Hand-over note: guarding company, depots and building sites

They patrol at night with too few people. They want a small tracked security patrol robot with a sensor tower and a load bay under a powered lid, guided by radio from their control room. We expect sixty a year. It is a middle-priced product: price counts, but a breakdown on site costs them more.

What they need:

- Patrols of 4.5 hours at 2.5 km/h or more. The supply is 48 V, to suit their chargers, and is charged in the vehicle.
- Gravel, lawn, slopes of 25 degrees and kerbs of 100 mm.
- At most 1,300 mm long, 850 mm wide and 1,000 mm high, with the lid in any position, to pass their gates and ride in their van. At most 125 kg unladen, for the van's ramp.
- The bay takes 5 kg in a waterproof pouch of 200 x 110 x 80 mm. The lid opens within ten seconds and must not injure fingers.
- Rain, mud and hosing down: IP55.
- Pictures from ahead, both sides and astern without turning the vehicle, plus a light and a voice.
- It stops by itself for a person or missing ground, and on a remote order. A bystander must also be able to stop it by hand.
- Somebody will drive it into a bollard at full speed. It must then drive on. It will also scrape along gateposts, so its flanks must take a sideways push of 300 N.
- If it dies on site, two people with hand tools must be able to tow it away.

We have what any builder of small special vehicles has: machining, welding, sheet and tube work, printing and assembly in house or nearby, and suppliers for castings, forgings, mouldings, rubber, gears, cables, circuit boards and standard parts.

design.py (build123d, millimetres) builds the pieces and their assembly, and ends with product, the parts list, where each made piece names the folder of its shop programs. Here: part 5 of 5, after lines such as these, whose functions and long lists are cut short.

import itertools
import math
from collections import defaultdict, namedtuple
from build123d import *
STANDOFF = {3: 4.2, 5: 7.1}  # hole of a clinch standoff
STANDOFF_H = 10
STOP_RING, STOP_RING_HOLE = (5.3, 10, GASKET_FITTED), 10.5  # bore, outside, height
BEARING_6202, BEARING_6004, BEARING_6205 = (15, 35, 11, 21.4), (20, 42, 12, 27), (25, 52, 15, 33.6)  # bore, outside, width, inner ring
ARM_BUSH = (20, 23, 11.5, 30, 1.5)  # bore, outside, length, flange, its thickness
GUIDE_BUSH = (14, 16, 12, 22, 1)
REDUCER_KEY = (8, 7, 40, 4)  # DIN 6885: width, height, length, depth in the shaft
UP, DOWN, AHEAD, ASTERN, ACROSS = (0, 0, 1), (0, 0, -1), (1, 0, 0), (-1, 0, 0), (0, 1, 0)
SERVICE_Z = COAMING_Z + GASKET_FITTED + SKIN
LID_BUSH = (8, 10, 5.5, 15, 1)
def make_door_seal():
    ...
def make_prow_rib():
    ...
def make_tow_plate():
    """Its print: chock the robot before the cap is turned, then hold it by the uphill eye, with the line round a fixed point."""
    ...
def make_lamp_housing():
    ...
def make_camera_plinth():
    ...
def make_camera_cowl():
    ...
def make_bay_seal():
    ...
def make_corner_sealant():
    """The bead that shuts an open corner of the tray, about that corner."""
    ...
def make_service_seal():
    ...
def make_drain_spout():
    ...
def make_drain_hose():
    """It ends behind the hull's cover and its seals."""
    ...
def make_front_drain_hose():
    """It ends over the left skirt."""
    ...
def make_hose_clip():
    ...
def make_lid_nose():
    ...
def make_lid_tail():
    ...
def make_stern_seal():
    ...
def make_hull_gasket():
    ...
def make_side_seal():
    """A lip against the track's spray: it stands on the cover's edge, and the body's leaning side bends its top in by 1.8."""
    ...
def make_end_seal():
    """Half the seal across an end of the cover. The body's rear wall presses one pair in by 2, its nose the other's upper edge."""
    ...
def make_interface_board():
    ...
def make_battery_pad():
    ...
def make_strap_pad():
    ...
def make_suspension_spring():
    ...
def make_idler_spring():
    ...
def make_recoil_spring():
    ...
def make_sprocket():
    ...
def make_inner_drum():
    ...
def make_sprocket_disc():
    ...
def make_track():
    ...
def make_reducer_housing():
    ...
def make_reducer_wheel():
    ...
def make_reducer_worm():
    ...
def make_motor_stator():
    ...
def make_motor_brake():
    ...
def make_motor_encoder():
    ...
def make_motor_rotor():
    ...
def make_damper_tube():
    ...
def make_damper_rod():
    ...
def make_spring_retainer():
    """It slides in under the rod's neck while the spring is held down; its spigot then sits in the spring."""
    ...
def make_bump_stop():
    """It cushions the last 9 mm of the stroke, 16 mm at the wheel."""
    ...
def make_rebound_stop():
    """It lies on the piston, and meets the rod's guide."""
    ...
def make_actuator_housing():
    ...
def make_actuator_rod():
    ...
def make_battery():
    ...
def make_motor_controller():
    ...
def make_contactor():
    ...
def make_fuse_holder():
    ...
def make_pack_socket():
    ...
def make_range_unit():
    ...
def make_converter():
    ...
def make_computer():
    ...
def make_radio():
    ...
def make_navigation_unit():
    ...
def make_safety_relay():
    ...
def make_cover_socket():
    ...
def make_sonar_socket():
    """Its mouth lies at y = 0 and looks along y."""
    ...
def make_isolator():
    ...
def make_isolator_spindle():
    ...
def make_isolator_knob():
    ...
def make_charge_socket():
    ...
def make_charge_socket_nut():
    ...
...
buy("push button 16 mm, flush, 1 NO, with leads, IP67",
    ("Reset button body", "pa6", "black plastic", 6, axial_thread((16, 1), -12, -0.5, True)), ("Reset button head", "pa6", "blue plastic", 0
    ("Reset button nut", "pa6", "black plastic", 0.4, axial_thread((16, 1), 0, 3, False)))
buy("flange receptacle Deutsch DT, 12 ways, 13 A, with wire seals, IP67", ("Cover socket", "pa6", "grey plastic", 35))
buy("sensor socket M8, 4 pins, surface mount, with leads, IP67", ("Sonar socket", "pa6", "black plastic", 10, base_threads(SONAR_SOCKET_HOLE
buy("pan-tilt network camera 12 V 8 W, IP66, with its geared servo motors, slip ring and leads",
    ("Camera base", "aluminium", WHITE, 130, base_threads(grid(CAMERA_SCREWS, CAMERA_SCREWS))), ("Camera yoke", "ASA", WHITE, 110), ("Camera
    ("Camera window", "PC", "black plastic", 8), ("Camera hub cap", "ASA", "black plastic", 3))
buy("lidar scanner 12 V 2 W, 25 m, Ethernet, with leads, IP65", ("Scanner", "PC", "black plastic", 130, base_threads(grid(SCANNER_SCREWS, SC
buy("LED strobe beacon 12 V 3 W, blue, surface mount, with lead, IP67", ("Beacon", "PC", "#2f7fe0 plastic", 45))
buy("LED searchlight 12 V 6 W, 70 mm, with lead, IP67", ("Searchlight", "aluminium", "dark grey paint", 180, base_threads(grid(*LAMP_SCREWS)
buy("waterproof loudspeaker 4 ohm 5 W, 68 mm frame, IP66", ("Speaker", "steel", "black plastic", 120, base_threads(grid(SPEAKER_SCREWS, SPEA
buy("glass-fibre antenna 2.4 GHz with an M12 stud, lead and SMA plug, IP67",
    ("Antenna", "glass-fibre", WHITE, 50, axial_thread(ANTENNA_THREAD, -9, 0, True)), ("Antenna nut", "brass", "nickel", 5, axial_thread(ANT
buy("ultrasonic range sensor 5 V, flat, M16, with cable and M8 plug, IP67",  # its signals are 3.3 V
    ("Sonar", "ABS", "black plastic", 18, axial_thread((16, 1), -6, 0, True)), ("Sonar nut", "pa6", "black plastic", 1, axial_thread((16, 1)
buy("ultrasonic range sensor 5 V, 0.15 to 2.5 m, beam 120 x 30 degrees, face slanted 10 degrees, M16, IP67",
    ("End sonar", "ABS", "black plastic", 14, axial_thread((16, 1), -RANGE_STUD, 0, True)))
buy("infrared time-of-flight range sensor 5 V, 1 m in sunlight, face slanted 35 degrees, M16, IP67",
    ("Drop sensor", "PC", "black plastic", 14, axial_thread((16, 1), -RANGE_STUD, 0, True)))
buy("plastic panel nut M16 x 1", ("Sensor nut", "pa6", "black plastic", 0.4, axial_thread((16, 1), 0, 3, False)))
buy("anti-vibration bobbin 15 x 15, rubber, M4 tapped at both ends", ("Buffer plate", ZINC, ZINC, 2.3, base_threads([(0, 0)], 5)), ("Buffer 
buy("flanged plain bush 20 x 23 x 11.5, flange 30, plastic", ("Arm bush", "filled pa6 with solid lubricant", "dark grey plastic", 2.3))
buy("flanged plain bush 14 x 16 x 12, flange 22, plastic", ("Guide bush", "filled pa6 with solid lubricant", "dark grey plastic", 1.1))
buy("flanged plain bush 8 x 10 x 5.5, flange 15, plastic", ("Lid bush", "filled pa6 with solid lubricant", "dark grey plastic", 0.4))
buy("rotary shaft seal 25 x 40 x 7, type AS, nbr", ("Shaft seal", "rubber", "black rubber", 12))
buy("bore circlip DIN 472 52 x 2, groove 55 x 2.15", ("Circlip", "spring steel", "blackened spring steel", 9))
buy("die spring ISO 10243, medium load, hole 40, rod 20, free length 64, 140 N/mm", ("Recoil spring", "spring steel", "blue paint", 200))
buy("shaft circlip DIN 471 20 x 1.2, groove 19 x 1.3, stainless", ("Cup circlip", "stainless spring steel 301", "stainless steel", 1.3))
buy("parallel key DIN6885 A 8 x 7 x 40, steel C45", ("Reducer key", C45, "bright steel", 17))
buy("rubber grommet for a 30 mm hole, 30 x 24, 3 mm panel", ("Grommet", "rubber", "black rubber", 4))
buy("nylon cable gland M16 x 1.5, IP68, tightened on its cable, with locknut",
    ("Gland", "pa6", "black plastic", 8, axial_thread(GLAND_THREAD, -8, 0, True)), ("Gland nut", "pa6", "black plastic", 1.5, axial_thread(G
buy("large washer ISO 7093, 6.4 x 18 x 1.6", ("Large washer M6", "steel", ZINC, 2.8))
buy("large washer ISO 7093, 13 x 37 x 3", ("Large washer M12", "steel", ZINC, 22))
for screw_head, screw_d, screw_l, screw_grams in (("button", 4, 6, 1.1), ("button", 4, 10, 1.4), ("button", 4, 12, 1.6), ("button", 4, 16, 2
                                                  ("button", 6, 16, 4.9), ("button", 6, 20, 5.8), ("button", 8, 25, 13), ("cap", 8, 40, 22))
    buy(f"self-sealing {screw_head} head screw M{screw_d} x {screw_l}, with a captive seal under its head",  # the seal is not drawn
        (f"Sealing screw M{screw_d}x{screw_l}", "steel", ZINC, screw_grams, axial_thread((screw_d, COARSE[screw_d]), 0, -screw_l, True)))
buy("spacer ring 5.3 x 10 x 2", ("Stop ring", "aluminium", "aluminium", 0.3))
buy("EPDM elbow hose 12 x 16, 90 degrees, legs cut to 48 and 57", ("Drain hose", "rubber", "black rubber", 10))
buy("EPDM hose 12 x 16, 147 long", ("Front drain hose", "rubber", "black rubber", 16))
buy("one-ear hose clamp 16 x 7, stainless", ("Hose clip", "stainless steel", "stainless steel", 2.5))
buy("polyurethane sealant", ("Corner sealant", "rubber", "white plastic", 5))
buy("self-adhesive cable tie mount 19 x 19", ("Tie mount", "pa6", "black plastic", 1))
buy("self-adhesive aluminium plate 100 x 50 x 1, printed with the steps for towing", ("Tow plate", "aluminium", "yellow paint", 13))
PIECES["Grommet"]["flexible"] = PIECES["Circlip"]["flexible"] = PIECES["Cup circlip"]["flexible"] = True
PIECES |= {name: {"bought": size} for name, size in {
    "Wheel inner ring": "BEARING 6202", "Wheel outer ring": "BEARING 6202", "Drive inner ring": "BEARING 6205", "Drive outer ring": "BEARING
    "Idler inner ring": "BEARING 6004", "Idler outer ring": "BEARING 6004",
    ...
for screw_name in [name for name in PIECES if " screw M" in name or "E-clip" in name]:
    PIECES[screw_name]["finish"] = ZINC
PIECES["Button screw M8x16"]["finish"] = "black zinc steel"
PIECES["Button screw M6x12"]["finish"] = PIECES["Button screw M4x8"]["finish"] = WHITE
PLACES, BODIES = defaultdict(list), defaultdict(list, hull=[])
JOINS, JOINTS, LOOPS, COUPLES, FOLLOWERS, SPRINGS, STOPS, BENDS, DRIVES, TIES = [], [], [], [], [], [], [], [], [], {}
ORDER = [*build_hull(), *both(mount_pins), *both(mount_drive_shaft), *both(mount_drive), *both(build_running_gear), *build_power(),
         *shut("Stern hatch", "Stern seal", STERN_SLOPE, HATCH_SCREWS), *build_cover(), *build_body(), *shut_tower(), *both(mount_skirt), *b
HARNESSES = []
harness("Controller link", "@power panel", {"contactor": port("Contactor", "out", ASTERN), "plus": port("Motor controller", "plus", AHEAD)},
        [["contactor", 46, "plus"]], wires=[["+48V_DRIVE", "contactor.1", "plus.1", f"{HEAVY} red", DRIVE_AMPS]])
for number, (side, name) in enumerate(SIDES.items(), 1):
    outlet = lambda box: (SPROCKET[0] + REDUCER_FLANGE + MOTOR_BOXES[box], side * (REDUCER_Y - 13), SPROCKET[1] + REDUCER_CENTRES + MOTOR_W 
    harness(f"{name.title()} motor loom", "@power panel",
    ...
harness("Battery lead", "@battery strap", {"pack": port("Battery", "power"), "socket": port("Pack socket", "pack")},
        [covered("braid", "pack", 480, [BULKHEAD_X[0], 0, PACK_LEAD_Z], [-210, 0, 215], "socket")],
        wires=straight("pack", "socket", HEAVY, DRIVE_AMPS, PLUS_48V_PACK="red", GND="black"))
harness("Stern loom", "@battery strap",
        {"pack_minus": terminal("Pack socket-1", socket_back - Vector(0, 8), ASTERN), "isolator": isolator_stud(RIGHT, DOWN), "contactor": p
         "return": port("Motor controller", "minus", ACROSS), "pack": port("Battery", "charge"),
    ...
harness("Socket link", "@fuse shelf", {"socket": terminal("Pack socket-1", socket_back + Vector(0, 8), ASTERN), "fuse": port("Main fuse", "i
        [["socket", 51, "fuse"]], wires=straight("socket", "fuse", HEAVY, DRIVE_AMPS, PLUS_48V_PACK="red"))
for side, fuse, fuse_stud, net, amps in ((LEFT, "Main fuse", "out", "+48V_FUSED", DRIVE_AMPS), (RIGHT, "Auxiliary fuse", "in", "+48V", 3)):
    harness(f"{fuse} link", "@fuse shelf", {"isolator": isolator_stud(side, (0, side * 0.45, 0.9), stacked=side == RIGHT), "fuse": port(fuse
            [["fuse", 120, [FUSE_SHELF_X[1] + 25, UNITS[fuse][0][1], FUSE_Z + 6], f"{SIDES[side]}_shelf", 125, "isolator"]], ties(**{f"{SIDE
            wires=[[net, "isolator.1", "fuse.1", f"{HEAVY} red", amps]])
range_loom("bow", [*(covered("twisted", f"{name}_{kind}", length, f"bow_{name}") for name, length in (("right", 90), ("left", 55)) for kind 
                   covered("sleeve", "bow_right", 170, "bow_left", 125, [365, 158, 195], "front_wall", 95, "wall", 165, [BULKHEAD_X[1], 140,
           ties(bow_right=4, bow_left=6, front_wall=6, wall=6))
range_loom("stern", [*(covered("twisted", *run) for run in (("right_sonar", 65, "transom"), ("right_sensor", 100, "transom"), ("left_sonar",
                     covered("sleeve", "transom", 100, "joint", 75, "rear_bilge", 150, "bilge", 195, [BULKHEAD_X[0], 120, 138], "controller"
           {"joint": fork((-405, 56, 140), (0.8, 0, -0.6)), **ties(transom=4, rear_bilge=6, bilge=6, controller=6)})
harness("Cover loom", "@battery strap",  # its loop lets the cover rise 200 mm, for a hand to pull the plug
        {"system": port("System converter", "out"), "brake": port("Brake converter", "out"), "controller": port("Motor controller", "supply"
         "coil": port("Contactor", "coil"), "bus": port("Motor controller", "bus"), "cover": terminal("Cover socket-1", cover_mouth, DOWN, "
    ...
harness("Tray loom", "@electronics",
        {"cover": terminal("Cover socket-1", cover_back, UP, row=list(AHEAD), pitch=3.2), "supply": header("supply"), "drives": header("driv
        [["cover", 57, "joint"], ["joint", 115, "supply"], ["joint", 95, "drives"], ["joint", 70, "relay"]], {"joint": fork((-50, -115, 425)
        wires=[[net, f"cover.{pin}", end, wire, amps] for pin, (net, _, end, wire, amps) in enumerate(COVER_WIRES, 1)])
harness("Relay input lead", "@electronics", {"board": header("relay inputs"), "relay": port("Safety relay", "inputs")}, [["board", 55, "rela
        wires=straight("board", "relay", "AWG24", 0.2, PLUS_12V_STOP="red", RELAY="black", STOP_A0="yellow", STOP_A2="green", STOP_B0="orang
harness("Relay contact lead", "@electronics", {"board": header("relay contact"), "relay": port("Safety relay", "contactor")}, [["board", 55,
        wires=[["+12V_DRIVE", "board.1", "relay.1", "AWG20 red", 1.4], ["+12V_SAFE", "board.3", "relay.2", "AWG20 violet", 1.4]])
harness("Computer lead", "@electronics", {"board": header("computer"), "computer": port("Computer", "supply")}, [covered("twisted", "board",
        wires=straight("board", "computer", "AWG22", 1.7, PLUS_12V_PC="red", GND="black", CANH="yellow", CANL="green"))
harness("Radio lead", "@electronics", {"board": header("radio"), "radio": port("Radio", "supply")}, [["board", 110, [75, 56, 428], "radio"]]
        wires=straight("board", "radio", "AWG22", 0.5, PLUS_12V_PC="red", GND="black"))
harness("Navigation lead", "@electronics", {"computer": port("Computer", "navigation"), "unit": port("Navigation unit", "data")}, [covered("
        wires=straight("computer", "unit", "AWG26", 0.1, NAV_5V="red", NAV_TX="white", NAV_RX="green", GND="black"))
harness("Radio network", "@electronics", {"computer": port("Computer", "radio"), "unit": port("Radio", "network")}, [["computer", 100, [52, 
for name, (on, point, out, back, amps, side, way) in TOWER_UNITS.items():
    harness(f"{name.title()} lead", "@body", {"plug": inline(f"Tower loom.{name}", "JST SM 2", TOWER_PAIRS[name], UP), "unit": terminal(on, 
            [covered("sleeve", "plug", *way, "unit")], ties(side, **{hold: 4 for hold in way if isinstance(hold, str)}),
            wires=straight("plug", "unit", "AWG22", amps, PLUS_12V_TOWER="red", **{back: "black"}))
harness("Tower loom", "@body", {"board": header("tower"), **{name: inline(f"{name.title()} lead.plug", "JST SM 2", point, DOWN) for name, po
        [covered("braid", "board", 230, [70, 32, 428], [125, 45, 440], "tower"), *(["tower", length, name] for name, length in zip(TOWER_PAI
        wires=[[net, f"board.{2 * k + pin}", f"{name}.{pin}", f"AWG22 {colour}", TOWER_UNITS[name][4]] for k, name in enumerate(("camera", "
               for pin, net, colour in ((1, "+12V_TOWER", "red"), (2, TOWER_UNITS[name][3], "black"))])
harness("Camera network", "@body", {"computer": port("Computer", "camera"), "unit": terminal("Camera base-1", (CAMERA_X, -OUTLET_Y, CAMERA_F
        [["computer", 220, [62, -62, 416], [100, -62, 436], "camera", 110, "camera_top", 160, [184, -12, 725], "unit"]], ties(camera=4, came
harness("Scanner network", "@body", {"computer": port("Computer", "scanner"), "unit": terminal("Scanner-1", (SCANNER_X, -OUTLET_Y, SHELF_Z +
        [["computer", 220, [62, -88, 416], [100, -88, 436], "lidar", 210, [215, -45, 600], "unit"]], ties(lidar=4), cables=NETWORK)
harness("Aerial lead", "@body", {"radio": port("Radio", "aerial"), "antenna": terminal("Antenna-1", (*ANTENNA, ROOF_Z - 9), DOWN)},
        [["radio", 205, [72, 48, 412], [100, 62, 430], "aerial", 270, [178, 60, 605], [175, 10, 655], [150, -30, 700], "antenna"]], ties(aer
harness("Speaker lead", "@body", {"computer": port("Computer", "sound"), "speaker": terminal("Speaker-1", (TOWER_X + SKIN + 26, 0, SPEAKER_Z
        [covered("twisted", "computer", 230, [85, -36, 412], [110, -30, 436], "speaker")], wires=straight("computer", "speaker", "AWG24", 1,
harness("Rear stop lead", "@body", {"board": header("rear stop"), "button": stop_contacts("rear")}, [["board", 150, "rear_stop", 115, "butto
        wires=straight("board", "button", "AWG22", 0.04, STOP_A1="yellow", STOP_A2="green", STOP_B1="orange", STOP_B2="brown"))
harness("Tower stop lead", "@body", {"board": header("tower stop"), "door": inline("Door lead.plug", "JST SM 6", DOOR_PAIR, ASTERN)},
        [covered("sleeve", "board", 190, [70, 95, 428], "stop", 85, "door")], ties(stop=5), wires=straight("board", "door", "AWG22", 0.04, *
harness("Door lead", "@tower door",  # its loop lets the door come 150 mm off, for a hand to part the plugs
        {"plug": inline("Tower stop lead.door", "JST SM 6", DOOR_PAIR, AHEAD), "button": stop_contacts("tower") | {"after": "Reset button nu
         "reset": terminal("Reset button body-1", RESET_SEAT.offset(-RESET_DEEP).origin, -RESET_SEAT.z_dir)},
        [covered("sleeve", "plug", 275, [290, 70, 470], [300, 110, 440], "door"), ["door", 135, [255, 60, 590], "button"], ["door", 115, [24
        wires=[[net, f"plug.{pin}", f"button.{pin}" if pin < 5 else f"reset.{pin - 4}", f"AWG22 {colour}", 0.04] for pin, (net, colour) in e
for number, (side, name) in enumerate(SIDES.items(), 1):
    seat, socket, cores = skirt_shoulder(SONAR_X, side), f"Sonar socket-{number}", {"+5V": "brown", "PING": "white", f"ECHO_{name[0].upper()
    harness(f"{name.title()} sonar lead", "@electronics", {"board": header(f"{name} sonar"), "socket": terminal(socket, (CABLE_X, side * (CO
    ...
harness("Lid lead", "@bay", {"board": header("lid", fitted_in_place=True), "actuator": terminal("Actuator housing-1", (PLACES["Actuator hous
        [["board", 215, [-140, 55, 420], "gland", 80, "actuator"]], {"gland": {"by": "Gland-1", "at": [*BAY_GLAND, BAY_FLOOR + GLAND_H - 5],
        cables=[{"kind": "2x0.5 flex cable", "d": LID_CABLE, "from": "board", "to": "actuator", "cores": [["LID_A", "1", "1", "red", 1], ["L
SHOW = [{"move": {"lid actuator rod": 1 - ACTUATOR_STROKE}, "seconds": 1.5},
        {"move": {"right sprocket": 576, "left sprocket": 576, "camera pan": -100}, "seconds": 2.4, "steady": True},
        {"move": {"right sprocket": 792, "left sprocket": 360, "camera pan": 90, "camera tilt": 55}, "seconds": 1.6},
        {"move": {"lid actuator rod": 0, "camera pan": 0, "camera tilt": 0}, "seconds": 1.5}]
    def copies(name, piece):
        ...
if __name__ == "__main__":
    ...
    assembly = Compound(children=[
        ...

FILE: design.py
        *copies("Drain spout", make_drain_spout()),  # Drain spout
        *copies("Sprocket disc", make_sprocket_disc()),  # Sprocket disc
        *copies("Sprocket", make_sprocket()),  # Sprocket
        *copies("Inner drum", make_inner_drum()),  # Inner drum
        *copies("Lid nose", make_lid_nose()),  # Lid nose
        *copies("Lid tail", make_lid_tail()),  # Lid tail
        *copies("Camera plinth", make_camera_plinth()),  # Camera plinth
        *copies("Lamp housing", make_lamp_housing()),  # Lamp housing
        *copies("Camera cowl", make_camera_cowl()),  # Camera cowl
        *copies("Prow rib", make_prow_rib()),  # Prow rib
        *copies("Battery pad", make_battery_pad()),  # Battery pad
        *copies("Hull gasket", make_hull_gasket()),  # Hull gasket
        *copies("Bay seal", make_bay_seal()),  # Bay seal
        *copies("Service seal", make_service_seal()),  # Service seal
        *copies("Stern seal", make_stern_seal()),  # Stern seal
        *copies("Door seal", make_door_seal()),  # Door seal
        *copies("Side seal", make_side_seal()),  # Side seal
        *copies("End seal", make_end_seal()),  # End seal
        *copies("Strap pad", make_strap_pad()),  # Strap pad
        *copies("Suspension spring", make_suspension_spring()),  # Suspension spring
        *copies("Idler spring", make_idler_spring()),  # Idler spring
        *copies("Interface board", make_interface_board()),  # Interface board
        *copies("Track", make_track()),  # Track
        *copies("Reducer housing", make_reducer_housing()),  # Reducer housing
        *copies("Reducer wheel", make_reducer_wheel()),  # Reducer wheel
        *copies("Reducer worm", make_reducer_worm()),  # Reducer worm
        *copies("Motor stator", make_motor_stator()),  # Motor stator
        *copies("Motor rotor", make_motor_rotor()),  # Motor rotor
        *copies("Motor brake", make_motor_brake()),  # Motor brake
        *copies("Motor encoder", make_motor_encoder()),  # Motor encoder
        *copies("Damper tube", make_damper_tube()),  # Damper tube
        *copies("Damper rod", make_damper_rod()),  # Damper rod
        *copies("Spring retainer", make_spring_retainer()),  # Spring retainer
        *copies("Bump stop", make_bump_stop()),  # Bump stop
        *copies("Rebound stop", make_rebound_stop()),  # Rebound stop
        *copies("Actuator housing", make_actuator_housing()),  # Actuator housing
        *copies("Actuator rod", make_actuator_rod()),  # Actuator rod
        *copies("Battery", make_battery()),  # Battery
        *copies("Motor controller", make_motor_controller()),  # Motor controller
        *copies("Contactor", make_contactor()),  # Contactor
        *copies("Main fuse", make_fuse_holder()),  # Main fuse
        *copies("Auxiliary fuse", make_fuse_holder()),  # Auxiliary fuse
        *copies("Pack socket", make_pack_socket()),  # Pack socket
        *copies("Range unit", make_range_unit()),  # Range unit
        *copies("Brake converter", make_converter()),  # Brake converter
        *copies("System converter", make_converter()),  # System converter
        *copies("Computer", make_computer()),  # Computer
        *copies("Radio", make_radio()),  # Radio
        *copies("Navigation unit", make_navigation_unit()),  # Navigation unit
        *copies("Safety relay", make_safety_relay()),  # Safety relay
        *copies("Cover socket", make_cover_socket()),  # Cover socket
        *copies("Sonar socket", make_sonar_socket()),  # Sonar socket
        *copies("Isolator", make_isolator()),  # Isolator
        *copies("Isolator spindle", make_isolator_spindle()),  # Isolator spindle
        *copies("Isolator knob", make_isolator_knob()),  # Isolator knob
        *copies("Charge socket", make_charge_socket()),  # Charge socket
        *copies("Charge socket nut", make_charge_socket_nut()),  # Charge socket nut
        *copies("Charge socket cap", make_charge_socket_cap()),  # Charge socket cap
        *copies("Stop button body", make_stop_button_body()),  # Stop button body
        *copies("Stop button head", make_stop_button_head()),  # Stop button head
        *copies("Stop button nut", make_stop_button_nut()),  # Stop button nut
        *copies("Stop button contacts", make_stop_button_contacts()),  # Stop button contacts
        *copies("Reset button body", make_reset_button_body()),  # Reset button body
        *copies("Reset button head", make_reset_button_head()),  # Reset button head
        *copies("Reset button nut", make_reset_button_nut()),  # Reset button nut
        *copies("Camera base", make_camera_base()),  # Camera base
        *copies("Camera yoke", make_camera_yoke()),  # Camera yoke
        *copies("Camera head", make_camera_head()),  # Camera head
        *copies("Camera window", make_camera_window()),  # Camera window
        *copies("Camera hub cap", make_camera_hub_cap()),  # Camera hub cap
        *copies("Scanner", make_scanner()),  # Scanner
        *copies("Beacon", make_beacon()),  # Beacon
        *copies("Searchlight", make_searchlight()),  # Searchlight
        *copies("Speaker", make_speaker()),  # Speaker
        *copies("Antenna", make_antenna()),  # Antenna
        *copies("Antenna nut", make_antenna_nut()),  # Antenna nut
        *copies("Sonar", make_sonar()),  # Sonar
        *copies("Sonar nut", make_sonar_nut()),  # Sonar nut
        *copies("End sonar", make_end_sonar()),  # End sonar
        *copies("Drop sensor", make_drop_sensor()),  # Drop sensor
        *copies("Sensor nut", make_sonar_nut()),  # Sensor nut
        *copies("Buffer plate", make_buffer_plate()),  # Buffer plate
        *copies("Buffer rubber", make_buffer_rubber()),  # Buffer rubber
        *copies("Arm bush", make_bush(ARM_BUSH)),  # Arm bush
        *copies("Guide bush", make_bush(GUIDE_BUSH)),  # Guide bush
        *copies("Lid bush", make_bush(LID_BUSH)),  # Lid bush
        *copies("Shaft seal", make_shaft_seal()),  # Shaft seal
        *copies("Circlip", make_circlip()),  # Circlip
        *copies("Recoil spring", make_recoil_spring()),  # Recoil spring
        *copies("Cup circlip", make_cup_circlip()),  # Cup circlip
        *copies("Reducer key", make_key(REDUCER_KEY)),  # Reducer key
        *copies("Grommet", make_grommet()),  # Grommet

        *copies("Gland", make_gland()),  # Gland
        *copies("Gland nut", make_gland_nut()),  # Gland nut
        *copies("Large washer M12", sleeve(*WASHERS["Large washer M12"])),  # Large washer M12
        *copies("Stop ring", sleeve(*STOP_RING)),  # Stop ring
        *copies("Drain hose", make_drain_hose()),  # Drain hose
        *copies("Front drain hose", make_front_drain_hose()),  # Front drain hose
        *copies("Hose clip", make_hose_clip()),  # Hose clip
        *copies("Corner sealant", make_corner_sealant()),  # Corner sealant
        *copies("Tie mount", make_tie_mount()),  # Tie mount
        *copies("Tow plate", make_tow_plate()),  # Tow plate
        *copies("Wheel inner ring", make_inner_ring(BEARING_6202)),  # Wheel inner ring
        *copies("Wheel outer ring", make_outer_ring(BEARING_6202)),  # Wheel outer ring
        *copies("Idler inner ring", make_inner_ring(BEARING_6004)),  # Idler inner ring
        *copies("Idler outer ring", make_outer_ring(BEARING_6004)),  # Idler outer ring
        *copies("Drive inner ring", make_inner_ring(BEARING_6205)),  # Drive inner ring
        *copies("Drive outer ring", make_outer_ring(BEARING_6205)),  # Drive outer ring
        *copies("Lock nut", make_lock_nut()),  # Lock nut
        *copies("Washer M12", sleeve(*WASHERS["Washer M12"])),  # Washer M12
        *copies("Large washer M6", sleeve(*WASHERS["Large washer M6"])),  # Large washer M6
        *copies("Jack screw", make_jack_screw()),  # Jack screw
        *copies("Jack nut", make_jack_nut()),  # Jack nut
        *copies("Clinch nut M4", make_clinch_nut(4)),  # Clinch nut M4
        *copies("Clinch nut M5", make_clinch_nut(5)),  # Clinch nut M5
        *copies("Standoff M3", sleeve(3, STANDOFF[3], STANDOFF_H)),  # Standoff M3
        *copies("Standoff M5", sleeve(5, STANDOFF[5], STANDOFF_H)),  # Standoff M5
        *copies("Insert", make_insert()),  # Insert
        *copies("E-clip 5", make_e_clip(5)),  # E-clip 5
        *copies("E-clip 6", make_e_clip(6)),  # E-clip 6
        *copies("E-clip 8", make_e_clip(8)),  # E-clip 8
        *copies("E-clip 10", make_e_clip(10)),  # E-clip 10
        *copies("Button screw M3x6", make_screw("ISO7380", 3, 6)),  # Button screw M3x6
        *copies("Button screw M4x6", make_screw("ISO7380", 4, 6)),  # Button screw M4x6
        *copies("Button screw M4x8", make_screw("ISO7380", 4, 8)),  # Button screw M4x8
        *copies("Button screw M4x10", make_screw("ISO7380", 4, 10)),  # Button screw M4x10
        *copies("Button screw M4x40", make_screw("ISO7380", 4, 40)),  # Button screw M4x40
        *copies("Button screw M5x10", make_screw("ISO7380", 5, 10)),  # Button screw M5x10
        *copies("Button screw M5x12", make_screw("ISO7380", 5, 12)),  # Button screw M5x12
        *copies("Button screw M6x12", make_screw("ISO7380", 6, 12)),  # Button screw M6x12
        *copies("Button screw M8x16", make_screw("ISO7380", 8, 16)),  # Button screw M8x16
        *copies("Cap screw M6x20", make_screw("ISO4762", 6, 20)),  # Cap screw M6x20
        *copies("Cap screw M6x70", make_screw("ISO4762", 6, 70)),  # Cap screw M6x70
        *copies("Sealing screw M4x6", make_screw("ISO7380", 4, 6)),  # Sealing screw M4x6
        *copies("Sealing screw M4x10", make_screw("ISO7380", 4, 10)),  # Sealing screw M4x10
        *copies("Sealing screw M4x12", make_screw("ISO7380", 4, 12)),  # Sealing screw M4x12
        *copies("Sealing screw M4x16", make_screw("ISO7380", 4, 16)),  # Sealing screw M4x16
        *copies("Sealing screw M5x12", make_screw("ISO7380", 5, 12)),  # Sealing screw M5x12
        *copies("Sealing screw M6x16", make_screw("ISO7380", 6, 16)),  # Sealing screw M6x16
        *copies("Sealing screw M6x20", make_screw("ISO7380", 6, 20)),  # Sealing screw M6x20
        *copies("Sealing screw M8x25", make_screw("ISO7380", 8, 25)),  # Sealing screw M8x25
        *copies("Sealing screw M8x40", make_screw("ISO4762", 8, 40)),  # Sealing screw M8x40
    ])

    product = {
        "name": "Tracked security patrol robot",
        "yearly": 60,
        "pieces": PIECES,
        "bodies": BODIES,
        "joins": JOINS,
        "joints": JOINTS,
        "loops": LOOPS,
        "couples": COUPLES,
        "followers": FOLLOWERS,
        "springs": SPRINGS,
        "stops": STOPS,
        "bends": BENDS,
        "drives": DRIVES,
        "tools": [{"on": "Service cover-1", "at": [0, 0, SERVICE_Z], "payload_kg": 5}],
        "carries": [{"on": ["Bay tray-1"], "newtons": 50}],
        "harnesses": HARNESSES,
        "order": ORDER,
        "show": SHOW,
        "spec": {"grams": 95000, "size": [1150, 750, 892], "volts": 48, "ip": 55, "run_hours": 4.5,
                 "loads": [{"on": "Idler-1", "newtons": 4300, "way": list(ASTERN)},  # a post, met at full speed with one track
                           {"on": "Small wheel-1", "newtons": 1000, "way": list(ASTERN)},  # a kerb
                           {"on": "Wheel axle-3", "newtons": 1825, "way": list(UP)}]},  # full bump
    }
